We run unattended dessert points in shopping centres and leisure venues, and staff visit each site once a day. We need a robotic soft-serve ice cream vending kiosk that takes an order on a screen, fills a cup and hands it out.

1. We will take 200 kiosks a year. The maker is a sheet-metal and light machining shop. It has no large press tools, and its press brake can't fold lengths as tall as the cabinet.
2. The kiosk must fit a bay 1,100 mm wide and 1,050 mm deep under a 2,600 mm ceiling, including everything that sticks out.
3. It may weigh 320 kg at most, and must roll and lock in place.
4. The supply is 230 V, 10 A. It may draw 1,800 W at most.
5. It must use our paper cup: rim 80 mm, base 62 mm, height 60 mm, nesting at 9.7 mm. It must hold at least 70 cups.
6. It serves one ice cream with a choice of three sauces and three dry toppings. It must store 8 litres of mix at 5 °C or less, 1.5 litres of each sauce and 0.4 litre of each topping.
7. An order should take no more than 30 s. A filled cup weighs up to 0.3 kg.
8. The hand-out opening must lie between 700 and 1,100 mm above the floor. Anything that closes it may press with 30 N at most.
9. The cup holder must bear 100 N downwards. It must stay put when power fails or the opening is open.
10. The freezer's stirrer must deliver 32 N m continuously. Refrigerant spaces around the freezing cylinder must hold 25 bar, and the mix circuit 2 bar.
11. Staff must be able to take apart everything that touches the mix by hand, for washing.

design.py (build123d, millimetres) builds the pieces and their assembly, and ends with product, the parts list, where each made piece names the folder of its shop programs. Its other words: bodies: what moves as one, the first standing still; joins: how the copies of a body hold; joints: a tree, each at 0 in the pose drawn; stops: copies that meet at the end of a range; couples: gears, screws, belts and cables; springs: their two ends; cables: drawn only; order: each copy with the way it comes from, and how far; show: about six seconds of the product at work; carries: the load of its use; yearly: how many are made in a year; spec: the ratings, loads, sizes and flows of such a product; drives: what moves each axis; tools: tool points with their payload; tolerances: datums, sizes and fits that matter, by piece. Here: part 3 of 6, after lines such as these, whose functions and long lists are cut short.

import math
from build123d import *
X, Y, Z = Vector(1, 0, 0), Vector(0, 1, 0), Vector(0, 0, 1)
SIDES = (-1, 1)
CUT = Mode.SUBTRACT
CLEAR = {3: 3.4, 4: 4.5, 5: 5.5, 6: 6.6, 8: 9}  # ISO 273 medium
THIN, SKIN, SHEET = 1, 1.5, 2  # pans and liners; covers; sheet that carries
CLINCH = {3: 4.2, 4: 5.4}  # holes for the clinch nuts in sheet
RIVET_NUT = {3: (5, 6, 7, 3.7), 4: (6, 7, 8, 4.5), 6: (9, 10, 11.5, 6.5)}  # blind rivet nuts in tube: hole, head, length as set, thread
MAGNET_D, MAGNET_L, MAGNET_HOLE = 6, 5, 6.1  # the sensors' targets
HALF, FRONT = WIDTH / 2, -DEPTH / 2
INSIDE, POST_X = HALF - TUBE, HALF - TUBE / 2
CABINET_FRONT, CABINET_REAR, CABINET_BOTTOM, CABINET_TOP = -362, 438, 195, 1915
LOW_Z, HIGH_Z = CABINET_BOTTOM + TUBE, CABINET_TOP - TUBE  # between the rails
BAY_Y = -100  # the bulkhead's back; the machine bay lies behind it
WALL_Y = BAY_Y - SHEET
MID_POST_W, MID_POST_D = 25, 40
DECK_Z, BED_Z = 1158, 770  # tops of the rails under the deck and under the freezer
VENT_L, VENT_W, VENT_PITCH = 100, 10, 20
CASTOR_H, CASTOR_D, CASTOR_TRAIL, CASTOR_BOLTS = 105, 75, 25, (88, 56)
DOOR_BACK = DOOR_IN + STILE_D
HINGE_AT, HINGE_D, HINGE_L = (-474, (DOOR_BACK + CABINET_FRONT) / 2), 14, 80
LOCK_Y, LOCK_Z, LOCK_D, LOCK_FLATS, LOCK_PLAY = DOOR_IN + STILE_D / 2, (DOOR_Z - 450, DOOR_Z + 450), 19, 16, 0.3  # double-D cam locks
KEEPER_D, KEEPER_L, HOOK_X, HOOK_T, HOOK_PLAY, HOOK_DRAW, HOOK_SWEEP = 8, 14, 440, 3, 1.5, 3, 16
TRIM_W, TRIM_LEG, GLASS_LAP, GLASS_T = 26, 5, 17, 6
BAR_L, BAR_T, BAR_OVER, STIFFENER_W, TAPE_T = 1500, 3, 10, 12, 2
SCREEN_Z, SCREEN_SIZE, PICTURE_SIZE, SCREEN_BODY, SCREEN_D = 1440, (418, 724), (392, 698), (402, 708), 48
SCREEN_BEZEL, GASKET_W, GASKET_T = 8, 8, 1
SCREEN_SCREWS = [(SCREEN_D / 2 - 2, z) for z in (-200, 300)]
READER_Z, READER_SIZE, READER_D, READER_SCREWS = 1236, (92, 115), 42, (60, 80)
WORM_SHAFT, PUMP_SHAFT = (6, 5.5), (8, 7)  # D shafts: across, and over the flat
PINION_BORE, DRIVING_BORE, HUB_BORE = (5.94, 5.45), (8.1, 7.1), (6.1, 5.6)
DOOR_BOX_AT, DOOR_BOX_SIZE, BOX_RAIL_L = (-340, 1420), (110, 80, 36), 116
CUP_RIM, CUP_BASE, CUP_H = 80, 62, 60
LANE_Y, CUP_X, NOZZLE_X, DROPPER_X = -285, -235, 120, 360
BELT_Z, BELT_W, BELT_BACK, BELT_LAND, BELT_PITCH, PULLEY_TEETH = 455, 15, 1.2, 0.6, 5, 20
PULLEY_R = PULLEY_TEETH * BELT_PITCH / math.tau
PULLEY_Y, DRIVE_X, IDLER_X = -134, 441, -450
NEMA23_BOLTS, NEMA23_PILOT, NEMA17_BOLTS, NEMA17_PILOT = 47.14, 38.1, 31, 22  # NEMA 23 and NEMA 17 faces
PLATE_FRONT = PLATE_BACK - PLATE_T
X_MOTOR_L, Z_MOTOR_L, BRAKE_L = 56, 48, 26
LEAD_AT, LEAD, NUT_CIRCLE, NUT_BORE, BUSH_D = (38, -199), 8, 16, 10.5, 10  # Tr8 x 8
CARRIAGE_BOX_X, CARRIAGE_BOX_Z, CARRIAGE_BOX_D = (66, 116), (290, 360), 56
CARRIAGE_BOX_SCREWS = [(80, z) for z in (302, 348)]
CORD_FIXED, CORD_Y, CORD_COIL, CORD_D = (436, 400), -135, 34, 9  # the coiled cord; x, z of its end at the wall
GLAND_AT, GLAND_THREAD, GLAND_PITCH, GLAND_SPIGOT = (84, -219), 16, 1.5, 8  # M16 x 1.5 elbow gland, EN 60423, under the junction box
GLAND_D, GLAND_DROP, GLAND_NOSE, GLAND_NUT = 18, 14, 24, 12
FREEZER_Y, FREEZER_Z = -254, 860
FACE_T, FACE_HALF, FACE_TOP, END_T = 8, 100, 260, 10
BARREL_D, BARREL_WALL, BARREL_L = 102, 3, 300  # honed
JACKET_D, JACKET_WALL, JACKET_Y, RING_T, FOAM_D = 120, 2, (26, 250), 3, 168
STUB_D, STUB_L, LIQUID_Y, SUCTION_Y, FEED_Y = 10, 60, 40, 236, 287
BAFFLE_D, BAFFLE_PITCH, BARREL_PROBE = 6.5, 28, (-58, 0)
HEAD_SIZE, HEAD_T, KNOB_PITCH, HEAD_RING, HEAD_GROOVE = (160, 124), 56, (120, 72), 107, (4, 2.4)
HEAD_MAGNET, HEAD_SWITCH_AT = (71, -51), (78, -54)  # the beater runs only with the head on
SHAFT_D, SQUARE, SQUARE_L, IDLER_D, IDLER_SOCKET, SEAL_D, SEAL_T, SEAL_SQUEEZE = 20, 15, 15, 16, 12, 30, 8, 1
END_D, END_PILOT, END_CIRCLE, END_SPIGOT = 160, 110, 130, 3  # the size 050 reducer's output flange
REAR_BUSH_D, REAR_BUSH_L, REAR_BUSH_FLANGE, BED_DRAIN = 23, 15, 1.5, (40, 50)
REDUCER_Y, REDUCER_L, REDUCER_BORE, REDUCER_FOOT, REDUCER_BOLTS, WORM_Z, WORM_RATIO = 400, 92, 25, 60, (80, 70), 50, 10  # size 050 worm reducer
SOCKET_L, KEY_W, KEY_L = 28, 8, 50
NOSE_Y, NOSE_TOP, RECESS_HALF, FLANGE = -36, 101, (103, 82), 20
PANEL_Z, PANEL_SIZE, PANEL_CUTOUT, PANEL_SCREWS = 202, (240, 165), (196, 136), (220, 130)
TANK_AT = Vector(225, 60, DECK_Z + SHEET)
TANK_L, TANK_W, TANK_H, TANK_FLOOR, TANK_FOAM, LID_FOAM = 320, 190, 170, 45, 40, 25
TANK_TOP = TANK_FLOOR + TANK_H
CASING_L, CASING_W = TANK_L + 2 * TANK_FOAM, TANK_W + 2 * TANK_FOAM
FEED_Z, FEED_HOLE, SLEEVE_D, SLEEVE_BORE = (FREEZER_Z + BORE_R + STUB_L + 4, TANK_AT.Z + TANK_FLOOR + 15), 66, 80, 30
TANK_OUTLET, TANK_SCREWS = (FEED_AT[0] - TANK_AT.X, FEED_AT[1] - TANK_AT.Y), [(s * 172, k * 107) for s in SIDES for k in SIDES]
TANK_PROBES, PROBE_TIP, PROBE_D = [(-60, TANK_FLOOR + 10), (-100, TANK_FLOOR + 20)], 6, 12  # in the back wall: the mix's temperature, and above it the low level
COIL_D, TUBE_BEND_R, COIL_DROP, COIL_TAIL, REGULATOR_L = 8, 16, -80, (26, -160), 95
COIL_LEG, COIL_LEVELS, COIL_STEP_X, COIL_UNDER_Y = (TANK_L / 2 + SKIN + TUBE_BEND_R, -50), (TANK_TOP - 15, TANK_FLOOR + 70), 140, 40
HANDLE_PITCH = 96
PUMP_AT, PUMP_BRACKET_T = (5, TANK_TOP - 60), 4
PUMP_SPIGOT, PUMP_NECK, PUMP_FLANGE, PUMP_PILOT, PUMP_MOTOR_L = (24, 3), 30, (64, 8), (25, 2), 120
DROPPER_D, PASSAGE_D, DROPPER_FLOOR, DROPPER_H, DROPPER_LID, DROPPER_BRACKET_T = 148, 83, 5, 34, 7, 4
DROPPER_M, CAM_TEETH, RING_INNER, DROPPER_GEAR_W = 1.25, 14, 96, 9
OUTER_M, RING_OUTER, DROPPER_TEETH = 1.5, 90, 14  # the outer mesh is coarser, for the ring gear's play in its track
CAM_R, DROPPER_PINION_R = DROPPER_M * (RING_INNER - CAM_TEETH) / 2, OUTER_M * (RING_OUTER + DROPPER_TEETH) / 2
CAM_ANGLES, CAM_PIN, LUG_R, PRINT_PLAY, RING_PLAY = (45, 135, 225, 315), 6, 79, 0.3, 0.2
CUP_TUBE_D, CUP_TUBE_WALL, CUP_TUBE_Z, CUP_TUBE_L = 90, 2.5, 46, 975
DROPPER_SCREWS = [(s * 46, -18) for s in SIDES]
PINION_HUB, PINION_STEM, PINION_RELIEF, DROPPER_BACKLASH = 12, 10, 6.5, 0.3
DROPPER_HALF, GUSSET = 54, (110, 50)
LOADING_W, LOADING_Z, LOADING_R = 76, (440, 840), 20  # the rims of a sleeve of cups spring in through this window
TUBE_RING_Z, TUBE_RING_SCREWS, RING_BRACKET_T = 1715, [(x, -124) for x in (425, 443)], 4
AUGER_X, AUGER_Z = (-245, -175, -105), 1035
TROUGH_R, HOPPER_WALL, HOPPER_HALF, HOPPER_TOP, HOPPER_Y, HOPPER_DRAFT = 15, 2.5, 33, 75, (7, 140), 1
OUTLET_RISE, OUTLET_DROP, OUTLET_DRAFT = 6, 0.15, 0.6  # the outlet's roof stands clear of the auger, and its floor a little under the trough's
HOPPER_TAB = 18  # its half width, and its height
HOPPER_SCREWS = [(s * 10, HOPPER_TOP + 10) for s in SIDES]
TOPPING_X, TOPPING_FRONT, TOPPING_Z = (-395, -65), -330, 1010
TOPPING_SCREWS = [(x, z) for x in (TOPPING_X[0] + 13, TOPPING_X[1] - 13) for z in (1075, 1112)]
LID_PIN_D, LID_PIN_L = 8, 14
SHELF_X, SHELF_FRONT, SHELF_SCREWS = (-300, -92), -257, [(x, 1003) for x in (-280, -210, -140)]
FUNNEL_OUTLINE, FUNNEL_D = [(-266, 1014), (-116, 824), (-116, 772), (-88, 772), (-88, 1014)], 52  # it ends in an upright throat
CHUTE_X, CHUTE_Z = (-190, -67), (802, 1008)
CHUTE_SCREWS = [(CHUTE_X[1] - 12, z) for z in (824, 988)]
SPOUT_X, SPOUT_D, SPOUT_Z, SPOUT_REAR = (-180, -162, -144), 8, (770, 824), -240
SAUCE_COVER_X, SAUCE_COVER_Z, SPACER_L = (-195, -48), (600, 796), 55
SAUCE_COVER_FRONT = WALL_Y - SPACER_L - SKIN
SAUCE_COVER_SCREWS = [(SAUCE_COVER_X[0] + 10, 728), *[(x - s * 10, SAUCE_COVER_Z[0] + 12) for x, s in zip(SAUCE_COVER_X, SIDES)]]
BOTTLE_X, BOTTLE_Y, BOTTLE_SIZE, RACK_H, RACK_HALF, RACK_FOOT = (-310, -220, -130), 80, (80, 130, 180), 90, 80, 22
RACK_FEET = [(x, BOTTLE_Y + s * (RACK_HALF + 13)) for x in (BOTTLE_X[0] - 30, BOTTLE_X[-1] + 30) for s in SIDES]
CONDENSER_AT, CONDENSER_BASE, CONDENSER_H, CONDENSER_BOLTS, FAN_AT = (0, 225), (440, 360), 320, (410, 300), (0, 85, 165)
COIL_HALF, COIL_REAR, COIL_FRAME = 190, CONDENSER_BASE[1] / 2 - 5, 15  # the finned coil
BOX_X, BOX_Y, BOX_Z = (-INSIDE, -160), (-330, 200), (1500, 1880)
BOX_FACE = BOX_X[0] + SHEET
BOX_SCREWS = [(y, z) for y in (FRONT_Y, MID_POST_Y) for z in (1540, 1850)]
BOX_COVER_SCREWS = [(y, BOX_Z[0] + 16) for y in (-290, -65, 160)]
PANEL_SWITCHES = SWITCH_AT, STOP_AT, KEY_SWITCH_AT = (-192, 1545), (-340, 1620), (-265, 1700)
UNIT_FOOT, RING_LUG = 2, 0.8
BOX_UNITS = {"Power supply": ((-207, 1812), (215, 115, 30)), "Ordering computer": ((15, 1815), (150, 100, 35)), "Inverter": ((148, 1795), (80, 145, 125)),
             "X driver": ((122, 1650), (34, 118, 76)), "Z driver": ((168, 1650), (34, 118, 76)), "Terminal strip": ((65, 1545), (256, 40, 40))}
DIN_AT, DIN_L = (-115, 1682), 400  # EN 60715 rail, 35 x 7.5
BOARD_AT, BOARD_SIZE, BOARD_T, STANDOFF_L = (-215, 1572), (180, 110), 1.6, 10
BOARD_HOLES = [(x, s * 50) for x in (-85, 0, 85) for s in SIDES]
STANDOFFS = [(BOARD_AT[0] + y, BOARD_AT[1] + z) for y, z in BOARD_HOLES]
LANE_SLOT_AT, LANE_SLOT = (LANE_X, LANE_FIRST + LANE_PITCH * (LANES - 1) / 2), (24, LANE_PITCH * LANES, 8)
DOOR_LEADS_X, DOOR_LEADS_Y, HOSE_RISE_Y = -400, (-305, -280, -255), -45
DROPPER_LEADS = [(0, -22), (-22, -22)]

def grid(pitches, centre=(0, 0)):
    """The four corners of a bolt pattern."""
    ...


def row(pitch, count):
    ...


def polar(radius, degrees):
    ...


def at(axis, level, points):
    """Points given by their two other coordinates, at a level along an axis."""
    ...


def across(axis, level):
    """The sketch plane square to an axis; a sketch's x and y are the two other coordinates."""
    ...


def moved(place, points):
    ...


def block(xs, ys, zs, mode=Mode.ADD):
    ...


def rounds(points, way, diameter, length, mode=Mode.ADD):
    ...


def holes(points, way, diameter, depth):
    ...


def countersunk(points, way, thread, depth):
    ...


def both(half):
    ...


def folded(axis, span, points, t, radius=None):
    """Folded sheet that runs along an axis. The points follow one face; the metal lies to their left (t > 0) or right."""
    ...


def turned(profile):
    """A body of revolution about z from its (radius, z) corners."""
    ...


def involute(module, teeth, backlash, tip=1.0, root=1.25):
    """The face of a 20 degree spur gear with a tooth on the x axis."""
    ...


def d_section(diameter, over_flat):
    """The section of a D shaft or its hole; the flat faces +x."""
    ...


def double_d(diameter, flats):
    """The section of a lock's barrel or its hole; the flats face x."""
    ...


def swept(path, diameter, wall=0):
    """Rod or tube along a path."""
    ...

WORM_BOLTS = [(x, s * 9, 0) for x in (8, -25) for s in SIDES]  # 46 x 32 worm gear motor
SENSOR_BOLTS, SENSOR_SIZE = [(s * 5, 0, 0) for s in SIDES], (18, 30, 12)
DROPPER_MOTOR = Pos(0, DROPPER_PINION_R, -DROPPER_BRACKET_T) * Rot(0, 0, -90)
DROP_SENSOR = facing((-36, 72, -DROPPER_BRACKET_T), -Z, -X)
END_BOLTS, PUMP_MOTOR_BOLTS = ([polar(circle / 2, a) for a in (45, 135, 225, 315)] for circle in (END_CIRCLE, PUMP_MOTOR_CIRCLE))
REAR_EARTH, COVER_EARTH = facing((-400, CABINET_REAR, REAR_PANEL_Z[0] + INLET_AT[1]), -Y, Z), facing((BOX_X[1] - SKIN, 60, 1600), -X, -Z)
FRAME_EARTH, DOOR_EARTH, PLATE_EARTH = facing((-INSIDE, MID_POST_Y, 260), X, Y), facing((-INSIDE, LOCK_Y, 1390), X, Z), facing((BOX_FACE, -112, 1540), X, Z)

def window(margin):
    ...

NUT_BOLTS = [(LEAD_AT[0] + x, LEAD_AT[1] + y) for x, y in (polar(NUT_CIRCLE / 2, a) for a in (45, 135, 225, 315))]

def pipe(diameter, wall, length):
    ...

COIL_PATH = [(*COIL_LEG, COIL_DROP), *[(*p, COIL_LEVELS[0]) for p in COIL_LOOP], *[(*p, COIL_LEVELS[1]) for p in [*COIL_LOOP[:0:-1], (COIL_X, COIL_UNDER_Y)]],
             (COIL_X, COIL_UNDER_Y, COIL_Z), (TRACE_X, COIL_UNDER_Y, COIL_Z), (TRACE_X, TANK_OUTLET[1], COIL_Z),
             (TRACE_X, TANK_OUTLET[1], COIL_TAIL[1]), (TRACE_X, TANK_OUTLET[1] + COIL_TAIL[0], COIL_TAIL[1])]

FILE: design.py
def make_tank_trough():
    half = TANK_L / 2
    with BuildPart() as trough:
        folded(Y, both(TANK_W / 2), [(-half, TANK_TOP), (-half, TANK_FLOOR), (half, TANK_FLOOR), (half, TANK_TOP)], -SKIN)
        holes(at(Z, TANK_FLOOR, [TANK_OUTLET]), -Z, STUB_D + 0.2, SKIN)
    return trough.part


def make_tank_end():
    with BuildPart() as end:
        block(both(TANK_L / 2 + SKIN), (0, SKIN), (TANK_FLOOR - SKIN, TANK_TOP))
    return end.part


def make_tank_back():
    with BuildPart() as back:
        add(make_tank_end())
        holes(at(Y, 0, [PUMP_AT]), Y, PUMP_SPIGOT[0] + 0.2, SKIN)
        holes(at(Y, 0, TANK_PROBES), Y, PROBE_TIP + 0.2, SKIN)
    return back.part


def make_feed_tube():
    return pipe(STUB_D, 1, FEED_Z[1] - FEED_Z[0])


def make_tank_rim():
    with BuildPart() as rim:
        with BuildSketch():
            RectangleRounded(CASING_L, CASING_W, 3)
            Rectangle(TANK_L, TANK_W, mode=CUT)
        extrude(amount=SKIN)
    return rim.part


def casing_half(side):
    """Two of these are welded at opposite corners."""
    x, y = side * CASING_L / 2, side * CASING_W / 2
    folded(Z, (SHEET, TANK_TOP), [(x - side * SKIN, y), (-x, y), (-x, -y)], SKIN)


def make_tank_casing():
    with BuildPart() as casing:
        casing_half(-1)
    return casing.part


def make_rear_casing():
    with BuildPart() as casing:
        casing_half(1)
        holes(at(Y, CASING_W / 2, [PUMP_AT]), -Y, PUMP_FLANGE[0] + 1, SKIN)
        holes(at(Y, CASING_W / 2, TANK_PROBES), -Y, PROBE_D + 0.5, SKIN)
    return casing.part


def make_tank_base():
    with BuildPart() as base:
        with BuildSketch():
            RectangleRounded(CASING_L + 6, CASING_W + 6, 4)
        extrude(amount=SHEET)
        holes(at(Z, 0, [COIL_LEG]), Z, 16, SHEET)
        holes(at(Z, 0, [TANK_OUTLET]), Z, FEED_HOLE, SHEET)
        holes(at(Z, 0, TANK_SCREWS), Z, CLINCH[4], SHEET)
    return base.part


def coil_line():
    with BuildLine() as path:
        FilletPolyline(*COIL_PATH, radius=TUBE_BEND_R)
    return path.wire()


def make_tank_coil():
    tube = swept(coil_line(), COIL_D, 1)
    with BuildPart() as coil:
        add(tube)
    return coil.part


LID_HALF, LID_TOP = (CASING_L / 2 + 2, CASING_W / 2 + 2), THIN + LID_FOAM


def make_tank_lid():
    """A cap over the foam and the liner, whose skirt goes down round the casing."""
    x, y = LID_HALF
    with BuildPart() as lid:
        folded(X, both(x - 2.5), [(-y, -18), (-y, LID_TOP), (y, LID_TOP), (y, -18)], SKIN)
        folded(Y, both(y - 2.5), [(-x, -18), (-x, LID_TOP), (x, LID_TOP), (x, -18)], SKIN)
        holes([(s * HANDLE_PITCH / 2, 0, LID_TOP) for s in SIDES], Z, CLEAR[4], SKIN)
    return lid.part


def make_lid_liner():
    with BuildPart() as liner:
        with BuildSketch():
            RectangleRounded(*[2 * half - 1 for half in LID_HALF], 2)
        extrude(amount=THIN)
    return liner.part


# ---- Cup dropper
LUGS = [polar(LUG_R, a) for a in CAM_ANGLES]
CAMS = [polar(CAM_R, a) for a in CAM_ANGLES]
GEAR_Z = DROPPER_FLOOR + 0.2


def dropper_outline():
    with BuildSketch() as outline:
        Circle(DROPPER_D / 2)
        with Locations((0, DROPPER_PINION_R)):
            Circle(16)
        with PolarLocations(LUG_R - 7, len(CAM_ANGLES), CAM_ANGLES[0]):
            SlotCenterToCenter(14, 14)
    return outline.sketch

def make_dropper_bracket():
    wall, t = WALL_Y - LANE_Y, DROPPER_BRACKET_T
    with BuildPart() as bracket:
        folded(X, both(DROPPER_HALF), [(40, 0), (wall, 0), (wall, -90)], -t)
        extrude(dropper_outline(), -t)
        holes([(0, 0, 0)], -Z, PASSAGE_D + 3, t)
        holes([(0, DROPPER_PINION_R, 0)], -Z, 10.5, t)
        holes(at(Z, 0, LUGS), -Z, 4, t)
        holes(moved(DROP_SENSOR, SENSOR_BOLTS), Z, 3, t)
        countersunk([(p.X, p.Y, 0) for p in moved(DROPPER_MOTOR, WORM_BOLTS)], -Z, 3, t)
        holes(at(Y, wall, DROPPER_SCREWS), -Y, CLEAR[4], t)
        holes(at(Y, wall, DROPPER_LEADS), -Y, 16, t)
    return bracket.part


def make_dropper_gusset():
    wall, (length, high) = WALL_Y - LANE_Y, GUSSET
    with BuildPart() as gusset:
        with BuildSketch(across(X, 0)):
            Polygon((wall, 0), (wall - length, 0), (wall - length, -DROPPER_BRACKET_T), (wall - DROPPER_BRACKET_T, -high), (wall, -high), align=None)
        extrude(amount=SHEET / 2, both=True)
    return gusset.part


def make_dropper_housing():
    with BuildPart() as housing:
        extrude(dropper_outline(), DROPPER_H)
        with BuildSketch(across(Z, DROPPER_FLOOR)):
            Circle(DROPPER_D / 2 - 4)
            with Locations((0, DROPPER_PINION_R)):
                Circle(13)
        extrude(amount=DROPPER_H, mode=CUT)
        with BuildSketch(across(Z, 2)):  # the ring gear's track
            Circle(65.3 + RING_PLAY)
            Circle(62.3 - RING_PLAY, mode=CUT)
        extrude(amount=DROPPER_FLOOR, mode=CUT)
        holes([(0, 0, 0)], Z, PASSAGE_D, DROPPER_FLOOR)
        holes([(0, DROPPER_PINION_R, 0)], Z, PINION_HUB + 2 * PRINT_PLAY, DROPPER_FLOOR)
        holes(at(Z, 0, CAMS), Z, CAM_PIN + PRINT_PLAY, DROPPER_FLOOR)
        holes(at(Z, 0, LUGS), Z, CLEAR[4], DROPPER_H)
    return housing.part


def make_dropper_lid():
    socket, bore, floor = CUP_TUBE_D / 2 + 0.2, PASSAGE_D / 2, CUP_TUBE_Z - DROPPER_H
    with BuildPart() as lid:
        extrude(dropper_outline(), DROPPER_LID)
        turned([(bore, DROPPER_LID), (66, DROPPER_LID), (64, 17), (54, 17), (53, 33), (socket + 1, 33), (socket, 32), (socket, floor), (bore, floor)])
        with BuildSketch():  # a skirt keeps the ring gear down
            Circle(69.5)
            Circle(66.5, mode=CUT)
        extrude(amount=GEAR_Z + DROPPER_GEAR_W + PRINT_PLAY - DROPPER_H)
        holes([(0, 0, 0)], Z, PASSAGE_D, floor)
        holes(at(Z, 0, CAMS), Z, CAM_PIN + PRINT_PLAY, 5)
        holes(at(Z, 0, LUGS), Z, CLEAR[4], DROPPER_LID)
    return lid.part


def make_ring_gear():
    with BuildPart() as ring:
        extrude(involute(OUTER_M, RING_OUTER, DROPPER_BACKLASH), DROPPER_GEAR_W, dir=Z)
        extrude(involute(DROPPER_M, RING_INNER, -DROPPER_BACKLASH, tip=1.25, root=0.7), DROPPER_GEAR_W, dir=Z, mode=CUT)
        with BuildSketch():
            Circle(65.3)
            Circle(62.3, mode=CUT)
        extrude(amount=2.2 - GEAR_Z)
    return ring.part


SHELF, BLADE, WEDGE_ANGLE, WEDGE_DROP, WEDGE_SLOPE = (12, 2.5), (18.5, 4.5), 110, 8, 22  # level and thickness, for cups that nest at 9.7
SHELF_GAP = 45  # the shelf has left the rim before the wedge comes down on it


def make_dropper_cam():
    """The cups rest on the shelf. As its gap comes round, the blade slips in under the second cup's rim, and the wedge strips the first off."""
    reach, barrel = CAM_R - CUP_RIM / 2 + 2.5, CAM_R - PASSAGE_D / 2 - 0.5
    with BuildPart() as cam:
        extrude(involute(DROPPER_M, CAM_TEETH, DROPPER_BACKLASH), DROPPER_GEAR_W, dir=Z)
        rounds([(0, 0, -4)], Z, CAM_PIN, DROPPER_H - GEAR_Z + 8)
        rounds([(0, 0, DROPPER_GEAR_W)], Z, 2 * barrel, DROPPER_H - GEAR_Z - DROPPER_GEAR_W - 0.2)
        for level, thickness, middle, angle in ((*SHELF, 180 - SHELF_GAP / 2, 360 - WEDGE_ANGLE - SHELF_GAP), (*BLADE, 0, 150)):
            with Locations(Pos(0, 0, level) * Rot(0, 0, middle - angle / 2)):
                Cylinder(reach, thickness, angle, align=None)
        with BuildPart():
            with Locations(Pos(0, 0, BLADE[0] - WEDGE_DROP) * Rot(0, 0, -WEDGE_ANGLE / 2)):
                Cylinder(reach, WEDGE_DROP, WEDGE_ANGLE, align=None)
            split(bisect_by=Plane((0, 0, BLADE[0] - WEDGE_DROP / 2), z_dir=(0, *polar(1, 90 - WEDGE_SLOPE))))
    return cam.part


PINION_TOP = DROPPER_H - GEAR_Z - PRINT_PLAY  # the lid keeps it down


def make_dropper_pinion():
    """Of metal, since the small flat of the motor's shaft would cut into plastic."""
    stem = PINION_TOP - DROPPER_GEAR_W
    with BuildPart() as pinion:
        extrude(involute(OUTER_M, DROPPER_TEETH, DROPPER_BACKLASH), DROPPER_GEAR_W, dir=Z)
        rounds([(0, 0, DROPPER_GEAR_W)], Z, PINION_STEM, stem)
        rounds([(0, 0, 0)], -Z, PINION_HUB, DROPPER_FLOOR)
        extrude(d_section(*HUB_BORE), DROPPER_H, both=True, mode=CUT)
        holes([(0, 0, PINION_TOP)], -Z, PINION_RELIEF, stem)
    return pinion.part


def make_cup_tube():
    """It stays in its place, and is filled from the front."""
    with BuildPart() as tube:
        add(pipe(CUP_TUBE_D, CUP_TUBE_WALL, CUP_TUBE_L))
        with BuildSketch(across(Y, 0)), Locations((0, sum(LOADING_Z) / 2)):
            RectangleRounded(LOADING_W, LOADING_Z[1] - LOADING_Z[0], LOADING_R)
        extrude(amount=CUP_TUBE_D, dir=-Y, mode=CUT)
    return tube.part


def make_tube_ring():
    screws = [(x - DROPPER_X, y - LANE_Y) for x, y in TUBE_RING_SCREWS]
    with BuildPart() as ring:
        with BuildSketch():
            Circle(68)
            Polygon((10, 30), (60, 20), (screws[1][0] + 10, screws[1][1] + 10), (screws[0][0] - 10, screws[0][1] + 10), align=None)
            Circle(CUP_TUBE_D / 2 + 0.5, mode=CUT)
        extrude(amount=8)
        holes(at(Z, 0, screws), Z, CLEAR[4], 8)
    return ring.part


def make_ring_bracket():
    with BuildPart() as bracket:
        folded(X, (412, INSIDE + MID_POST_W - 4), [(BAY_Y - 40, 0), (BAY_Y, 0), (BAY_Y, -40)], -RING_BRACKET_T)
        holes(at(Z, 0, TUBE_RING_SCREWS), -Z, 4, RING_BRACKET_T)
    return bracket.part


# ---- Toppings and sauces
def hopper_body(inset):
    """The hopper's outside, or its room: a round trough with a short upright neck that flares to the rim, with drafted ends."""
    r, lean = TROUGH_R - inset, math.tan(math.radians(HOPPER_DRAFT))
    knee_x, knee_z = HOPPER_HALF - 1 - inset, 48
    foot = polar(r, -HOPPER_DRAFT)
    side = [foot, (foot[0] + (OUTLET_RISE - foot[1]) * lean, OUTLET_RISE), (knee_x, knee_z), (knee_x + (HOPPER_TOP - knee_z) * lean, HOPPER_TOP)]
    with BuildPart() as body:
        with BuildSketch(across(Y, 0)):
            with BuildLine():
                Polyline(*side, *[(-x, z) for x, z in side[::-1]])
                ThreePointArc((-foot[0], foot[1]), (0, -r), foot)
            make_face()
        extrude(amount=HOPPER_Y[1] + 5, dir=-Y)
        for y, s in zip(HOPPER_Y, SIDES):
            split(bisect_by=Plane((0, s * inset - y, HOPPER_TOP), z_dir=(0, s, lean)))
    return body.part


SPOUT_END, HOPPER_FOOT = LANE_Y - WALL_Y, (0, -sum(HOPPER_Y) / 2, -TROUGH_R)


def hopper_tab():
    with BuildSketch(across(X, -HOPPER_TAB)) as tab:
        Polygon((0, HOPPER_TOP - 2), (0, HOPPER_TOP + HOPPER_TAB), (-2, HOPPER_TOP + HOPPER_TAB), (-2.3, HOPPER_TOP), (-HOPPER_Y[0] - 1, HOPPER_TOP), (-HOPPER_Y[0] - 1, HOPPER_TOP - 2), align=None)
    return tab.sketch


def outlet(radius, taper):
    """The outlet's outside, or its bore, from the inner face of the hopper's front wall."""
    start = 6 - HOPPER_Y[1]
    with BuildPart() as spout:
        with BuildSketch(across(Y, start)), Locations((0, OUTLET_RISE / 2)):
            SlotCenterToCenter(OUTLET_RISE, 2 * radius, rotation=90)
        extrude(amount=start - SPOUT_END, taper=taper)
        split(bisect_by=Plane((0, HOPPER_WALL - HOPPER_Y[1], HOPPER_TOP), z_dir=(0, -1, -math.tan(math.radians(HOPPER_DRAFT)))))
    return spout.part


def spout_bore():
    return outlet(TROUGH_R - HOPPER_WALL + OUTLET_DROP, -OUTLET_DRAFT)


def hopper_rear_holes():
    with BuildPart() as pins:
        rounds([(0, 0, 0)], -Y, 24.4, 14)
        rounds(at(Y, 0, HOPPER_SCREWS), -Y, CLEAR[4], 3)
    return pins.part


def make_hopper():
    with BuildPart() as hopper:
        add(hopper_body(0))
        add(outlet(TROUGH_R - 0.1, OUTLET_DRAFT))
        extrude(hopper_tab(), 2 * HOPPER_TAB, dir=X)
        rounds([HOPPER_FOOT], Z, 6, 1)  # the foot that it stands on
        add(hopper_body(HOPPER_WALL), mode=CUT)
        add([spout_bore(), hopper_rear_holes()], mode=CUT)
    return hopper.part


HUB_Z, HUB_NOSE = (1, 30), (6, 3)  # the nose takes the thrust, clear of the screw heads
HUB_PROFILE = [(7.5, HUB_Z[1]), (8.5, HUB_Z[1] - 1), (8.5, 12), (12, 12), (12, 8), (14, 8), (14, HUB_NOSE[1])]


def make_auger_hub():
    with BuildPart() as hub:
        turned([(0, HUB_Z[0]), (HUB_NOSE[0], HUB_Z[0]), HUB_NOSE, *HUB_PROFILE[::-1], (0, HUB_Z[1])])
        extrude(Pos(0, 0, HUB_Z[0]) * d_section(*HUB_BORE), HUB_Z[1] - HUB_Z[0], mode=CUT)
    return hub.part


AUGER_R, AUGER_WIRE, AUGER_PITCH, AUGER_TURNS = 10, 3, 20, 8


def make_auger_spiral():
    with BuildPart() as spiral:
        with BuildLine():
            Helix(AUGER_PITCH, AUGER_PITCH * AUGER_TURNS, AUGER_R)
        with BuildSketch(Plane.XZ), Locations((AUGER_R, 0)):
            Circle(AUGER_WIRE / 2)
        sweep(is_frenet=True)
    return spiral.part


def make_topping_shelf():
    top = AUGER_Z - TROUGH_R
    with BuildPart() as shelf:
        folded(X, SHELF_X, [(WALL_Y, top - 25), (WALL_Y, top), (SHELF_FRONT, top), (SHELF_FRONT, top - 25)], SKIN)
        holes(at(Y, WALL_Y, SHELF_SCREWS), -Y, CLINCH[3], SKIN)
    return shelf.part


def make_funnel():
    """The back, and the upright wall that stops the toppings as they leave the slide."""
    (right, low), (_, top) = FUNNEL_OUTLINE[3:]
    with BuildPart() as funnel:
        with BuildSketch(across(Y, 0)):
            Polygon(*FUNNEL_OUTLINE[:3], (right - 4, low), (right - 4, top), align=None)
        extrude(amount=SKIN, dir=-Y)
        folded(Z, (low, top), [(right - 4, 0), (right, 0), (right, -FUNNEL_D)], -SKIN)
    return funnel.part


def make_funnel_slide():
    with BuildPart() as slide:
        folded(Y, (-FUNNEL_D, -SKIN), FUNNEL_OUTLINE[:3], SKIN)
    return slide.part


def make_funnel_front():
    with BuildPart() as front:
        with BuildSketch(across(Y, 0)):
            Polygon(*FUNNEL_OUTLINE, align=None)
        extrude(amount=SKIN, dir=-Y)
    return front.part


def make_topping_housing():
    left, right = TOPPING_X
    with BuildPart() as housing:
        folded(Z, (TOPPING_Z, DECK_Z), [(left + FLANGE, WALL_Y), (left, WALL_Y), (left, TOPPING_FRONT), (right, TOPPING_FRONT), (right, WALL_Y), (right - FLANGE, WALL_Y)], SKIN)
        holes(at(Y, WALL_Y, TOPPING_SCREWS), -Y, CLINCH[3], SKIN)
    return housing.part


TOPPING_HANDLE = (-190, TOPPING_FRONT + 30)


def make_topping_lid():
    left, right, front = TOPPING_X[0] - 2, TOPPING_X[1], TOPPING_FRONT - 2
    with BuildPart() as lid:
        folded(X, (left + 2.5, right), [(front, -18), (front, 0), (WALL_Y - 1, 0)], SKIN)
        folded(Y, (front + 2.5, WALL_Y - 1), [(left, -18), (left, 0), (right, 0)], SKIN)
        holes([(TOPPING_HANDLE[0] + s * HANDLE_PITCH / 2, TOPPING_HANDLE[1], 0) for s in SIDES], Z, CLEAR[4], SKIN)
    return lid.part


def make_lid_pin():
    """Two of these drop inside the housing's front corners."""
    with BuildPart() as pin:
        rounds([(0, 0, 0)], Z, LID_PIN_D, LID_PIN_L)
    return pin.part


def make_chute_side():
    x, front = CHUTE_X[1], TOPPING_FRONT + SKIN
    with BuildPart() as side:
        folded(Z, (CHUTE_Z[0] + 4, CHUTE_Z[1]), [(x - FLANGE, front), (x, front), (x, WALL_Y), (x - FLANGE, WALL_Y)], SKIN)
        holes(at(Y, WALL_Y, CHUTE_SCREWS), -Y, CLINCH[3], SKIN)
        holes(at(Y, front, CHUTE_SCREWS), Y, CLINCH[3], SKIN)
    return side.part


def make_chute_cover():
    """It carries the funnel and the spouts, which come off with it for washing."""
    low, top = CHUTE_Z
    with BuildPart() as cover:
        folded(X, CHUTE_X, [(TOPPING_FRONT, top), (TOPPING_FRONT, low), (LANE_Y + 25, low)], SKIN)
        block((FUNNEL_OUTLINE[2][0], FUNNEL_OUTLINE[3][0]), (SHELF_FRONT - FUNNEL_D - SKIN, LANE_Y + 25), (low, low + SKIN), CUT)  # for the funnel's throat
        holes([(x, LANE_Y, low) for x in SPOUT_X], Z, SPOUT_D + 0.2, SKIN)
        holes(at(Y, TOPPING_FRONT, CHUTE_SCREWS), Y, CLEAR[3], SKIN)
    return cover.part


SPOUT_PATH = [(0, 0, 0), (0, 0, SPOUT_Z[1] - SPOUT_Z[0]), (0, SPOUT_REAR - LANE_Y, SPOUT_Z[1] - SPOUT_Z[0])]


def make_sauce_spout():
    with BuildPart() as spout:
        with BuildLine() as path:
            FilletPolyline(*SPOUT_PATH, radius=TUBE_BEND_R)
        add(swept(path.wire(), SPOUT_D, 1))
    return spout.part


def make_sauce_cover():
    (left, right), (low, top), front = SAUCE_COVER_X, SAUCE_COVER_Z, SAUCE_COVER_FRONT
    with BuildPart() as cover:
        folded(X, (left + 4, right - 4), [(front, top), (front, low), (WALL_Y - 1, low)], SKIN)
        folded(Z, (low + 4, top), [(left, WALL_Y - 1), (left, front), (right, front), (right, WALL_Y - 1)], SKIN)
        holes(at(Y, front, SAUCE_COVER_SCREWS), Y, CLEAR[3], SKIN)
    return cover.part


def make_bottle_rack():
    side = [(RACK_HALF + RACK_FOOT, SKIN), (RACK_HALF + SKIN, SKIN), (RACK_HALF + SKIN, RACK_H)]
    with BuildPart() as rack:
        folded(X, (BOTTLE_X[0] - 55, BOTTLE_X[-1] + 55), side + [(-y, z) for y, z in side[::-1]], SKIN)
        with BuildSketch(across(Z, RACK_H)):
            with Locations(*[(x, 0) for x in BOTTLE_X]):
                RectangleRounded(BOTTLE_SIZE[0] + 2, BOTTLE_SIZE[1] + 2, 12)
        extrude(amount=-SKIN, mode=CUT)
        holes([(x, y - BOTTLE_Y, 0) for x, y in RACK_FEET], Z, CLEAR[4], SKIN)
    return rack.part


# ---- Electrical box
def unit_bolts(name):
    """Two screws from the front, on the unit's longer axis."""
    (y, z), (width, height, depth) = BOX_UNITS[name]
    return [(y + s * (width / 2 - 9), z) if width > height else (y, z + s * (height / 2 - 9)) for s in SIDES]


UNIT_SCREWS = [p for name in BOX_UNITS for p in unit_bolts(name)]
DIN_SCREWS = [(DIN_AT[0] + s * (DIN_L / 2 - 8), DIN_AT[1]) for s in SIDES]


def make_box_plate():
    low, top = BOX_Z
    lip = BOX_X[1] - SKIN
    with BuildPart() as plate:
        folded(Y, (BOX_Y[0] + 4, BOX_Y[1] - 4), [(BOX_X[0], top), (BOX_X[0], low), (lip, low), (lip, low + 26)], SHEET)
        block((BOX_X[0], BOX_FACE), (CABINET_FRONT + 3, BOX_Y[0] + 4), (low + 20, top))
        with BuildSketch(across(Z, low)), Locations(LANE_SLOT_AT):
            RectangleRounded(*LANE_SLOT)
        extrude(amount=SHEET, mode=CUT)
        holes([(DOOR_LEADS_X, y, low) for y in DOOR_LEADS_Y], Z, 16, SHEET)
        holes(at(X, BOX_X[0], BOX_SCREWS), X, CLEAR[4], SHEET)
        holes(at(X, BOX_FACE, UNIT_SCREWS + DIN_SCREWS) + [PLATE_EARTH.position], -X, CLINCH[4], SHEET)
        holes(at(X, BOX_X[0], STANDOFFS), X, CLINCH[3], SHEET)
        holes(at(X, lip, BOX_COVER_SCREWS), -X, CLINCH[4], SHEET)
    return plate.part


def make_box_cover():
    left, right, (front, rear) = BOX_FACE + 1, BOX_X[1], BOX_Y
    with BuildPart() as cover:
        folded(Z, BOX_Z, [(left, front), (right, front), (right, rear), (left, rear)], SKIN)
        with BuildSketch(across(X, right)):
            with Locations((-190, 1680)), GridLocations(1, 13, 1, 20):
                SlotOverall(130, 6)
        extrude(amount=-SKIN, mode=CUT)
        holes(at(X, right, BOX_COVER_SCREWS), -X, CLEAR[4], SKIN)
        holes([COVER_EARTH.position], X, CLEAR[4], SKIN)
        holes(at(Y, front, PANEL_SWITCHES), Y, 22.3, SKIN)  # IEC 60947-5-1 mounting holes
    return cover.part


def make_driver_board():
    with BuildPart() as board:
        with BuildSketch():
            Rectangle(*BOARD_SIZE)
        extrude(amount=BOARD_T)
        holes(at(Z, 0, BOARD_HOLES), Z, 3.2, BOARD_T)
    return board.part


# ---- Bought parts, drawn simply to their catalogue sizes
HEADS = {"ISO7380": {3: (5.7, 1.65, 2), 4: (7.6, 2.2, 2.5), 5: (9.5, 2.75, 3), 6: (10.5, 3.3, 4), 8: (14, 4.4, 5)},
         "ISO4762": {3: (5.5, 3, 2.5), 4: (7, 4, 3), 5: (8.5, 5, 4), 6: (10, 6, 5), 8: (13, 8, 6)},
         "ISO10642": {3: (6.72, 1.86, 2), 4: (8.96, 2.48, 2.5)}}  # head across, head high, key


def screw_size(name):
    standard, size = name.split()
    return standard, *map(int, size[1:].split("x"))


def make_screw(name):
    standard, d, length = screw_size(name)
    across_head, high, key = HEADS[standard][d]
    r, head = d / 2, across_head / 2
    shank = [(0, -length), (r - 0.4, -length), (r, 0.4 - length)]
    top = 0 if standard == "ISO10642" else high
    with BuildPart() as screw:
        turned(shank + {"ISO7380": [(r, 0), (head, 0), (head, 0.15 * high), (0.8 * head, 0.6 * high), (0.45 * head, high), (0, high)],
                        "ISO4762": [(r, 0), (head, 0), (head, 0.9 * high), (0.9 * head, high), (0, high)],
                        "ISO10642": [(r, -high), (head, 0), (0, 0)]}[standard])
        with BuildSketch(across(Z, top)):
            RegularPolygon(key / 2, 6, major_radius=False)
        extrude(amount=-0.6 * high, mode=CUT)
    return screw.part


def make_box(xs, ys, zs):
    with BuildPart() as box:
        block(xs, ys, zs)
    return box.part


def make_round(diameter, length):
    with BuildPart() as piece:
        rounds([(0, 0, 0)], Z, diameter, length)
    return piece.part


def make_o_ring(bore, cord):
    with BuildPart() as ring:
        Torus((bore + cord) / 2, cord / 2)
    return ring.part


def make_nut(thread, across_flats, high, flange=0):
    with BuildPart() as nut:
        with BuildSketch():
            RegularPolygon(across_flats / 2, 6, major_radius=False)
        extrude(amount=high)
        if flange:
            rounds([(0, 0, 0)], Z, flange, 1)
        holes([(0, 0, 0)], Z, thread, high)
    return nut.part


def make_revolved(profile):
    with BuildPart() as piece:
        turned(profile)
    return piece.part


def make_weld_stud(thread, length):
    r = thread / 2
    return make_revolved([(0, 0), (r + 0.75, 0), (r + 0.75, 1), (r, 1), (r, length), (0, length)])


def make_clinch_nut(thread):
    r, shank, (body, high) = thread / 2, CLINCH[thread] / 2, {3: (6.3, 1.5), 4: (7.9, 2)}[thread]
    return make_revolved([(r, -0.9), (shank, -0.9), (shank, 0), (body / 2, 0), (body / 2, high), (r, high)])


def make_rivet_nut(thread):
    hole, head, length, threaded = RIVET_NUT[thread]
    r, neck = thread / 2, thread / 2 + 0.3
    return make_revolved([(r, -length), (hole / 2, -length), (hole / 2, (hole - head) / 2), (head / 2, 0), (neck, 0), (neck, threaded - length), (r, threaded - length)])


def make_magnet():
    return make_revolved([(0, 0), (2.85, 0), (MAGNET_D / 2, 0.2), (MAGNET_D / 2, MAGNET_L - 0.2), (2.85, MAGNET_L), (0, MAGNET_L)])


def make_eye(ring, hole, t, sleeve, span):
    """A crimped eye that lies on z = 0; its wire leaves along +x."""
    with BuildPart() as eye:
        rounds([(0, 0, 0)], Z, ring, t)
        block((0, span[0] + 1), both(0.4 * sleeve), (0, t))
        rounds([(span[0], 0, sleeve / 2 + 0.1)], X, sleeve, span[1] - span[0])
        holes([(0, 0, 0)], Z, hole, t)
    return eye.part


def make_floor_screen():
    with BuildPart() as mesh:
        block(both(322), (-50, 383), (-0.5, 0))
        holes(at(Z, 0, grid(CONDENSER_BOLTS, CONDENSER_AT)), -Z, 24, 0.5)
    return mesh.part


def make_rear_screen(vents):
    return make_box(both(vents[2] * (VENT_L + 12) / 2), (-0.5, 0), both(vents[1] * VENT_PITCH / 2))


def make_air_collar():
    """A duct on the rear panel that leads the warm air to the vents; it stops 3 short of the coil."""
    span = (COIL_REAR + 3, CABINET_REAR - CONDENSER_AT[1])
    with BuildPart() as collar:
        block(both(COIL_HALF), span, (SHEET, CONDENSER_H))
        block(both(COIL_HALF - 20), span, (COIL_FRAME, CONDENSER_H - COIL_FRAME), CUT)
    return collar.part


def make_edge_strip():
    """Lines a cable slot in 2 mm sheet."""
    outline = lambda more, z: Pos(0, 0, z) * RectangleRounded(LANE_SLOT[0] + 2 * more, LANE_SLOT[1] + 2 * more, LANE_SLOT[2] + more, mode=Mode.PRIVATE)
    sections = [outline(more, z) for more, z in ((2.5, SHEET), (0, 0), (0.8, -1), (-1.2, -1))]
    with BuildPart() as strip:
        for section, high in zip(sections, (1, SHEET, 1)):
            extrude(section, high)
        extrude(sections[-1], SHEET + 2, mode=CUT)
    return strip.part


def make_castor_fork():
    axle = CASTOR_D / 2 - CASTOR_H
    with BuildPart() as fork:
        with BuildSketch():
            RectangleRounded(110, 80, 8)
        extrude(amount=-4)
        holes(at(Z, 0, grid(CASTOR_BOLTS)), -Z, CLEAR[8], 4)
        rounds([(0, 0, -4)], -Z, 60, 20)
        block(both(9), (-26, 26), (axle, -24))
        rounds([(-9, CASTOR_TRAIL, axle)], X, 18, 18)
        holes([(-9, CASTOR_TRAIL, axle)], X, 10.2, 18)
        block(both(14), (26, 68), (-27, -20))  # the brake's pedal
    return fork.part


def make_castor_wheel():
    """Both wheels on their axle."""
    r = CASTOR_D / 2
    half = [(5, 9.2), (r - 3, 9.2), (r, 12), (r, 28), (r - 3, 31), (12, 31), (10, 33), (0, 33)]
    return make_revolved([(x, -z) for x, z in half[::-1]] + half)


def hinge_half(way):
    """Half of a weld-on drop hinge; its foot points to the post (+y) or to the door."""
    r = HINGE_D / 2
    with BuildPart() as half:
        turned([(0, 0), (r, 0), (r, way * (r - HINGE_L / 2)), (2, -way * HINGE_L / 2), (0, -way * HINGE_L / 2)])
        block(both(2.5), (0, way * (CABINET_FRONT - DOOR_BACK) / 2), (-way * 2, way * (r - HINGE_L / 2)))
        rounds([(0, 0, 0)], Z, 8 if way > 0 else 8.1, 26 if way > 0 else 27, Mode.ADD if way > 0 else CUT)
    return half.part


def make_door_seal():
    with BuildPart() as seal:
        with BuildSketch(across(Y, 0)):
            RectangleRounded(2 * INSIDE + 32, HIGH_Z - LOW_Z + 48, 16)
            RectangleRounded(2 * INSIDE + 2, HIGH_Z - LOW_Z + 18, 1, mode=CUT)
        extrude(amount=CABINET_FRONT - DOOR_BACK, dir=-Y)  # drawn solid, as the shut door squeezes it from 18 to 16
    return seal.part


LOCK_L = HALF - HOOK_X - HOOK_T


def make_lock_barrel():
    with BuildPart() as barrel:
        turned([(0, 0), (11.5, 0), (11.5, 1), (10, 2), (0, 2)])
        extrude(double_d(LOCK_D, LOCK_FLATS), 1 - LOCK_L)
        holes([(0, 0, 2)], -Z, 13.1, LOCK_L + 1)
    return barrel.part


def make_lock_plug():
    with BuildPart() as plug:
        rounds([(0, 0, 2)], -Z, 13, LOCK_L + 2)
        block(both(4), both(4), (-LOCK_L - HOOK_T + 0.2, -LOCK_L))
        block(both(0.8), both(3.8), (-14, 2), CUT)
        holes([(0, 0, -LOCK_L - HOOK_T)], Z, 5, 12)
    return plug.part


def make_window_trim():
    with BuildPart() as trim:
        extrude(across(Y, 0) * window(TRIM_W), 6, dir=-Y)
        fillet(trim.edges().group_by(Axis.Y)[0], 4)
        extrude(across(Y, 0) * window(TRIM_LEG - 0.2), SHEET, dir=Y)
        extrude(across(Y, SHEET) * window(0), 10, dir=-Y, mode=CUT)
        extrude(across(Y, -4) * (window(TRIM_W / 2) - window(TRIM_W / 2 - 3)), 3, dir=-Y, mode=CUT)
    return trim.part


def make_window_glass():
    with BuildPart() as glass:
        extrude(across(Y, 0) * window(GLASS_LAP), GLASS_T, dir=Y)
    return glass.part


def bezel_unit(size, picture, body, depth, proud):
    """A display's case: a bezel in front of y = 0, a body behind it, and a recess for the glass."""
    with BuildSketch(across(Y, 0)) as bezel:
        RectangleRounded(*size, 7)
    extrude(bezel.sketch, proud, dir=-Y)
    with BuildSketch(across(Y, 0)) as back:
        RectangleRounded(*body, 6)
    extrude(back.sketch, depth, dir=Y)
    block(both(picture[0] / 2), (-proud, 2 - proud), both(picture[1] / 2), CUT)


def make_display_glass(picture, proud):
    return make_box(both(picture[0] / 2 - 1), (0.5 - proud, 2 - proud), both(picture[1] / 2 - 1))


SCREEN_SIDES = [(s * SCREEN_BODY[0] / 2, X * -s) for s in SIDES]


def make_screen():
    with BuildPart() as screen:
        bezel_unit(SCREEN_SIZE, PICTURE_SIZE, SCREEN_BODY, SCREEN_D, SCREEN_BEZEL)
        for x, way in SCREEN_SIDES:
            holes(at(X, x, SCREEN_SCREWS), way, 5, 10)
    return screen.part


def make_screen_gasket():
    with BuildPart() as gasket:
        with BuildSketch(across(Y, -SCREEN_BEZEL)):
            RectangleRounded(*SCREEN_SIZE, 7)
            Rectangle(*[size - 2 * GASKET_W for size in SCREEN_SIZE], mode=CUT)
        extrude(amount=GASKET_T, dir=-Y)
    return gasket.part


PANEL_PICTURE, READER_PICTURE = (165, 100), (56, 72)


def make_service_panel():
    with BuildPart() as panel:
        bezel_unit(PANEL_SIZE, PANEL_PICTURE, (PANEL_CUTOUT[0] - 2, PANEL_CUTOUT[1] - 2), 28, 4.5)
        holes(at(Y, 0, grid(PANEL_SCREWS)), -Y, CLEAR[3], 4.5)
    return panel.part


def make_reader():
    with BuildPart() as reader:
        with BuildSketch(across(Y, 0)):
            RectangleRounded(*READER_SIZE, 6)
        extrude(amount=READER_D, dir=-Y)
        chamfer(reader.edges().group_by(Axis.Y)[0], 4)
        block(both(READER_PICTURE[0] / 2), (-READER_D, 2 - READER_D), both(READER_PICTURE[1] / 2), CUT)
        block(both(29), (-READER_D, 25 - READER_D), (-48, -45.5), CUT)  # chip card slot
        block((35, 37.5), (-READER_D, 14 - READER_D), both(READER_SIZE[1] / 2), CUT)  # swipe slot
        holes([(x, -READER_D, 42) for x in row(11, 4)] + [(0, -READER_D, 49)], Y, 4, 1)  # lamps and camera
        holes(at(Y, 0, grid(READER_SCREWS)), -Y, 4, 10)
    return reader.part


def make_sensor():
    w, long, high = SENSOR_SIZE
    with BuildPart() as sensor:
        block(both(w / 2), both(long / 2), (0, high))
        holes(SENSOR_BOLTS, Z, CLEAR[3], high)
    return sensor.part


def make_worm_motor():
    """The 46 x 32 gear box with its motor at -x; the shaft comes out at +z."""
    with BuildPart() as case:
        block((-31.5, 14.5), both(16), (-25, 0))
        rounds([(-31.5, 0, -12.5)], -X, 24.4, 35)
        rounds([(0, 0, 0)], Z, 10, 0.8)
        holes([(0, 0, 0.8)], -Z, 6.1, 20)
        holes(WORM_BOLTS, -Z, 3, 6)
    return case.part


def make_d_shaft(diameter, over_flat, inside, out, flat_from):
    with BuildPart() as shaft:
        rounds([(0, 0, -inside)], Z, diameter, inside + flat_from)
        extrude(Pos(0, 0, flat_from) * d_section(diameter, over_flat), out - flat_from)
    return shaft.part


def make_worm_shaft():
    return make_d_shaft(*WORM_SHAFT, 19.1, 14, 3)


def make_x_motor():
    """NEMA 23, 56 long; the shaft comes out at +z."""
    with BuildPart() as motor:
        with BuildSketch():
            RectangleRounded(56.4, 56.4, 4)
        extrude(amount=-X_MOTOR_L)
        with BuildSketch(across(Z, -5)):
            with GridLocations(54, 54, 2, 2):
                RectangleRounded(17, 17, 4)
        extrude(amount=5 - X_MOTOR_L, mode=CUT)
        rounds([(0, 0, 0)], Z, NEMA23_PILOT, 1.6)
        holes([(0, 0, 1.6)], -Z, 8.1, X_MOTOR_L + 2)
        holes(at(Z, 0, grid((NEMA23_BOLTS, NEMA23_BOLTS))), -Z, 5, 5)
    return motor.part


def make_pulley(hub_d, hub_span, set_screw):
    r, face = PULLEY_R - BELT_LAND, BELT_W / 2 + 1
    with BuildPart() as pulley:
        with BuildSketch():
            Circle(r)
            with PolarLocations(r - 0.6, PULLEY_TEETH):
                Circle(1.55, mode=CUT)
        extrude(amount=face, both=True)
        for s in SIDES:
            rounds([(0, 0, s * face)], Z * s, 36, 1.5)
        rounds([(0, 0, hub_span[0])], Z, hub_d, hub_span[1] - hub_span[0])
        holes([(0, 0, -20)], Z, 8 if set_screw else 8.05, 40)
        if set_screw:
            holes([(0, 0, face + 5.5)], X, 4, hub_d)
    return pulley.part


def make_belt():
    with BuildPart() as belt:
        with BuildSketch():
            SlotCenterToCenter(DRIVE_X - IDLER_X, 2 * (PULLEY_R + BELT_BACK))
            SlotCenterToCenter(DRIVE_X - IDLER_X, 2 * (PULLEY_R - BELT_LAND), mode=CUT)
        extrude(amount=BELT_W / 2, both=True)
    return belt.part


def rail_section(width, height, play=0):
    w, waist = width / 2 + play, width / 2 - height / 8 + play
    side = [(w, -play), (w, 0.45 * height), (waist, 0.58 * height), (waist, 0.68 * height), (w, 0.8 * height), (w, height + play)]
    return Plane.YZ * Face(Wire.make_polygon(side + [(-y, z) for y, z in side[::-1]]))


def make_rail(width, height, length, pitch, count, hole, head, sink):
    with BuildPart() as rail:
        extrude(rail_section(width, height), length / 2, both=True)
        holes([(x, 0, height) for x in row(pitch, count)], -Z, hole, height)
        holes([(x, 0, height) for x in row(pitch, count)], -Z, head, sink)
    return rail.part


def make_guide_block(rail, size, gap, bolts, thread, deep):
    with BuildPart() as carriage:
        block(both(size[0] / 2 - 8), both(size[1] / 2), (gap, size[2]))
        block(both(size[0] / 2), both(size[1] / 2 - 0.5), (gap, size[2] - 0.8))  # end caps with wipers
        extrude(rail_section(*rail, 0.05), size[0], both=True, mode=CUT)
        holes(at(Z, size[2], grid((bolts, bolts))), -Z, thread, deep)
    return carriage.part


def make_z_motor():
    with BuildPart() as motor:
        block(both(21.15), both(21.15), (-Z_MOTOR_L, 0))
        chamfer(motor.edges().filter_by(Axis.Z), 4.5)
        rounds([(0, 0, 0)], Z, NEMA17_PILOT, 2)
        holes([(0, 0, 2)], -Z, 8.1, Z_MOTOR_L + 2)
        holes(at(Z, 0, grid((NEMA17_BOLTS, NEMA17_BOLTS))), -Z, 3, 4.5)
    return motor.part


def make_motor_brake():
    """On the rear end of the X and Z motors; its springs hold the shaft whenever it has no current."""
    with BuildPart() as brake:
        rounds([(0, 0, 0)], -Z, 42, BRAKE_L)
        holes([(0, 0, 0)], -Z, 8.1, BRAKE_L - 6)
    return brake.part


def make_lead_nut():
    with BuildPart() as nut:
        turned([(4.05, -10), (5.1, -10), (5.1, 0), (11, 0), (11, 3.5), (5.1, 3.5), (5.1, 5), (4.05, 5)])
        holes([(x - LEAD_AT[0], y - LEAD_AT[1], 0) for x, y in NUT_BOLTS], Z, 3.5, 3.5)
    return nut.part


def make_unit(size, bolts):
    """A boxed unit that stands on z = 0, with a foot at each end."""
    with BuildPart() as unit:
        block(both(size[0] / 2), both(size[1] / 2), (0, size[2]))
        chamfer(unit.edges().group_by(Axis.Z)[-1], 3)
        holes(at(Z, UNIT_FOOT, bolts), Z, 20, size[2])
        holes(at(Z, 0, bolts), Z, CLEAR[4], UNIT_FOOT)
    return unit.part

def make_carriage_box():
    with BuildPart() as box:
        block(CARRIAGE_BOX_X, (PLATE_FRONT - CARRIAGE_BOX_D, PLATE_FRONT), CARRIAGE_BOX_Z)
        holes(at(Y, PLATE_FRONT, CARRIAGE_BOX_SCREWS), -Y, 4, 10)
        holes(at(Z, CARRIAGE_BOX_Z[0], [GLAND_AT]), Z, GLAND_THREAD, GLAND_SPIGOT + 2)
    return box.part


def make_elbow_gland():
    """Its shoulder lies on z = 0, with the thread above; the cord comes in from -x."""
    mouth = (-GLAND_NOSE, 0, -GLAND_DROP)
    with BuildPart() as gland:
        rounds([(0, 0, 0)], Z, GLAND_THREAD, GLAND_SPIGOT)
        rounds([(0, 0, 0)], -Z, GLAND_D, GLAND_DROP + GLAND_D / 2)
        rounds([mouth], X, GLAND_THREAD, GLAND_NOSE)
        with BuildSketch(across(X, -GLAND_NOSE)), Locations((0, -GLAND_DROP)):
            RegularPolygon(GLAND_D / 2, 6, major_radius=False)
        extrude(amount=GLAND_NUT)
        holes([mouth], X, CORD_D, GLAND_NOSE)
        holes([(0, 0, GLAND_SPIGOT)], -Z, CORD_D + 2, GLAND_SPIGOT + GLAND_DROP + CORD_D / 2 + 1)
    return gland.part


DOOR_BOX_SCREWS = [(DOOR_BOX_AT[0], DOOR_BOX_AT[1] + s * (DOOR_BOX_SIZE[1] / 2 + 10)) for s in SIDES]


def make_door_box():
    (x, z), (width, height, depth) = DOOR_BOX_AT, DOOR_BOX_SIZE
    with BuildPart() as box:
        block((x - width / 2, x + width / 2), (0, depth), (z - height / 2, z + height / 2))
        block((x - 9, x + 9), (0, BAR_T), (z - BOX_RAIL_L / 2, z + BOX_RAIL_L / 2))
        holes(at(Y, 0, DOOR_BOX_SCREWS), Y, CLEAR[4], BAR_T)
    return box.part


def make_cup():
    top, foot = CUP_RIM / 2 - 3, CUP_BASE / 2
    return make_revolved([(0, 9), (foot + 0.2, 9), (foot - 0.7, 0), (foot, 0), (top, CUP_H - 3), (top + 3, CUP_H - 3), (top + 3, CUP_H), (top - 0.4, CUP_H), (foot + 0.3, 9.7), (0, 9.7)])


def make_barrel_foam(right):
    front, (probe_x, probe_z) = FACE_T + 1.5, BARREL_PROBE
    with BuildPart() as foam:
        rounds([(0, front, 0)], Y, FOAM_D, BARREL_L - front)
        holes([(0, 0, 0)], Y, BARREL_D, BARREL_L)
        holes([(0, JACKET_Y[0] - RING_T, 0)], Y, JACKET_D, JACKET_Y[1] - JACKET_Y[0] + 2 * RING_T)
        holes([(0, BARREL_L, 0)], -Y, END_CIRCLE + 14, 8.5)  # for the heads of the reducer's screws
        block((probe_x - 7, 0), (0, FACE_T + 11), (probe_z - 7, probe_z + 7), CUT)
        holes([(probe_x, FACE_T + 5, probe_z)], -X, 4, FOAM_D)
        block((HEAD_SWITCH_AT[0] - 10, FOAM_D), (0, FACE_T + SENSOR_SIZE[2] + 1), (HEAD_SWITCH_AT[1] + 16, -FOAM_D), CUT)
        split(bisect_by=Plane.YZ, keep=Keep.TOP if right else Keep.BOTTOM)
        holes([(0, y, 0) for y in (LIQUID_Y, SUCTION_Y, FEED_Y)], Z, STUB_D + 3, FOAM_D)
    return foam.part


def make_feed_foam(right):
    """From the barrel's foam up to the deck, round the feed tube and the cold tube beside it."""
    low, tail = FREEZER_Z + FOAM_D / 2, TANK_AT.Z + COIL_TAIL[1]
    with BuildPart() as foam:
        rounds([(0, 0, low)], Z, SLEEVE_D, DECK_Z - low)
        holes([(0, 0, low)], Z, SLEEVE_BORE, DECK_Z - low)
        block((-SLEEVE_BORE / 2 - 1, 0), (0, SLEEVE_D), (tail - 7, tail + 12), CUT)
        split(bisect_by=Plane.YZ, keep=Keep.TOP if right else Keep.BOTTOM)
    return foam.part


def make_rear_bush():
    bore, r = SHAFT_D / 2 + 0.03, REAR_BUSH_D / 2
    return make_revolved([(bore + 0.5, -REAR_BUSH_FLANGE), (SEAL_D / 2, -REAR_BUSH_FLANGE), (SEAL_D / 2, 0), (r, 0), (r, REAR_BUSH_L), (bore, REAR_BUSH_L), (bore, 0.5 - REAR_BUSH_FLANGE)])


def make_expansion_valve():
    with BuildPart() as valve:
        rounds([(0, 0, -10)], Z, 16, 40)
        rounds([(0, 0, 30)], Z, 40, 12)  # thermostatic head
        rounds([(0, 0, 14)], Y, 14, 70)
        block(both(16), (30, 62), (18, 58))  # solenoid
        holes([(0, 0, -10)], Z, STUB_D + 0.1, 10)
        holes([(0, 0, 0)], Z, 8, 19)
        holes([(0, 0, 14)], Y, 6, 70)
    return valve.part


def make_tank_valve():
    with BuildPart() as valve:
        rounds([(0, 0, 8)], -Z, 14, 38)
        block((-36, -6), both(15), (-26, 4))  # solenoid
        holes([(0, 0, 0)], Z, COIL_D + 0.1, 8)
        holes([(0, 0, 0)], -Z, 4, 30)
    return valve.part


def make_regulator():
    """Keeps the tank's coil just under 0 C, so that the mix doesn't freeze to the wall."""
    with BuildPart() as valve:
        rounds([(0, 0, -8)], Z, 12, 33)
        rounds([(0, 0, 25)], Z, 28, REGULATOR_L - 25)
        rounds([(0, 0, 60)], -Y, 18, 45)  # the setting screw's cap
        holes([(0, 0, 0)], -Z, COIL_D + 0.1, 8)
        holes([(0, 0, 0)], Z, COIL_D - 2, REGULATOR_L)
    return valve.part


def make_tank_probe():
    """Its shoulder lies on the tank's wall at z = 0, and its tip stands in the mix."""
    return make_revolved([(0, -28), (PROBE_TIP / 2 - 1, -28), (PROBE_TIP / 2, -27), (PROBE_TIP / 2, 0), (PROBE_D / 2, 0), (PROBE_D / 2, TANK_FOAM + 2), (0, TANK_FOAM + 2)])


def make_coupling(length, relief=False, socket=0):
    """Pushes 12 onto a stub, and takes a hose or a second tube at its other end."""
    with BuildPart() as coupling:
        rounds([(0, 0, -12)], Z, 20, length + 12)
        if relief:
            rounds([(0, 0, 15)], -X, 16, 34)
        holes([(0, 0, 0)], -Z, STUB_D, 12)
        holes([(0, 0, 0)], Z, STUB_D - 2, length)
        if socket:
            holes([(0, 0, length)], -Z, STUB_D, socket)
    return coupling.part


FLANGE_Y, FLANGE_T = BARREL_L + END_T - REDUCER_Y, 12


def make_reducer_case():
    with BuildPart() as case:
        block(both(60), both(43), (-REDUCER_FOOT, WORM_Z + 34))
        fillet(case.edges().filter_by(Axis.Y).group_by(Axis.Z)[-1], 16)
        rounds([(0, -REDUCER_L / 2 + 1, 0)], Y, 96, REDUCER_L - 2)
        rounds([(0, FLANGE_Y, 0)], Y, END_D, FLANGE_T)  # the output flange, on its bell
        rounds([(0, FLANGE_Y, 0)], Y, 90, -FLANGE_Y)
        holes([(0, FLANGE_Y, 0)], Y, END_PILOT + 0.04, END_SPIGOT + 1)
        holes([(0, FLANGE_Y, 0)], Y, 76, 1 - FLANGE_Y - REDUCER_L / 2)
        holes([(0, FLANGE_Y + 24, 0)], -Z, 16, END_D)  # a leak at the rear seal drains here
        holes(at(Y, FLANGE_Y, END_BOLTS), Y, 8, FLANGE_T)
        rounds([(-60, 0, WORM_Z)], -X, 64, 12)
        rounds([(-72, 0, WORM_Z)], -X, 120, 8)
        holes([(0, -REDUCER_L / 2, 0)], Y, 40.1, REDUCER_L)
        holes([(0, -12, 0)], Y, 84, 24)
        holes([(-80, 0, WORM_Z)], X, 21.1, 130)
        holes(at(Z, -REDUCER_FOOT, grid(REDUCER_BOLTS)), Z, 8, 14)
    return case.part


def make_worm_wheel():
    with BuildPart() as wheel:
        rounds([(0, -REDUCER_L / 2, 0)], Y, 40, REDUCER_L)
        rounds([(0, -11.9, 0)], Y, 78, 23.8)
        holes([(0, -REDUCER_L / 2, 0)], Y, REDUCER_BORE, REDUCER_L)
        block((0, 15.8), both(REDUCER_L / 2), both(KEY_W / 2), CUT)
    return wheel.part


def make_beater_motor():
    """IEC 80 frame, along -x from the reducer's flange."""
    with BuildPart() as motor:
        rounds([(0, 0, 0)], -X, 120, 20)
        with BuildSketch(across(X, -20)):
            Circle(66)
            with PolarLocations(70, 20):
                Rectangle(16, 3)
        extrude(amount=-150)
        rounds([(-170, 0, 0)], -X, 156, 67)
        block((-128, -30), both(49), (60, 124))
        holes([(0, 0, 0)], -X, 21.1, 40)
        holes([(-40, 0, 0)], -X, 71, 100)
    return motor.part


def make_beater_rotor():
    return make_revolved([(0, -129), (10.5, -129), (10.5, 40.5), (35, 40.5), (35, 139.5), (0, 139.5)])


def make_key():
    with BuildPart() as key:
        with BuildSketch(across(X, 0)):
            SlotOverall(KEY_L, KEY_W, rotation=90)
        extrude(amount=7)
    return key.part


def make_head_screw():
    with BuildPart() as screw:
        turned([(0, -HEAD_T - FACE_T - 1), (4, -HEAD_T - FACE_T - 1), (4, 0), (9, 0), (9, 20), (7, 22), (0, 22)])
        with BuildSketch(across(Z, 10)):
            with PolarLocations(10, 3):
                SlotOverall(24, 8)
        extrude(amount=8)
    return screw.part
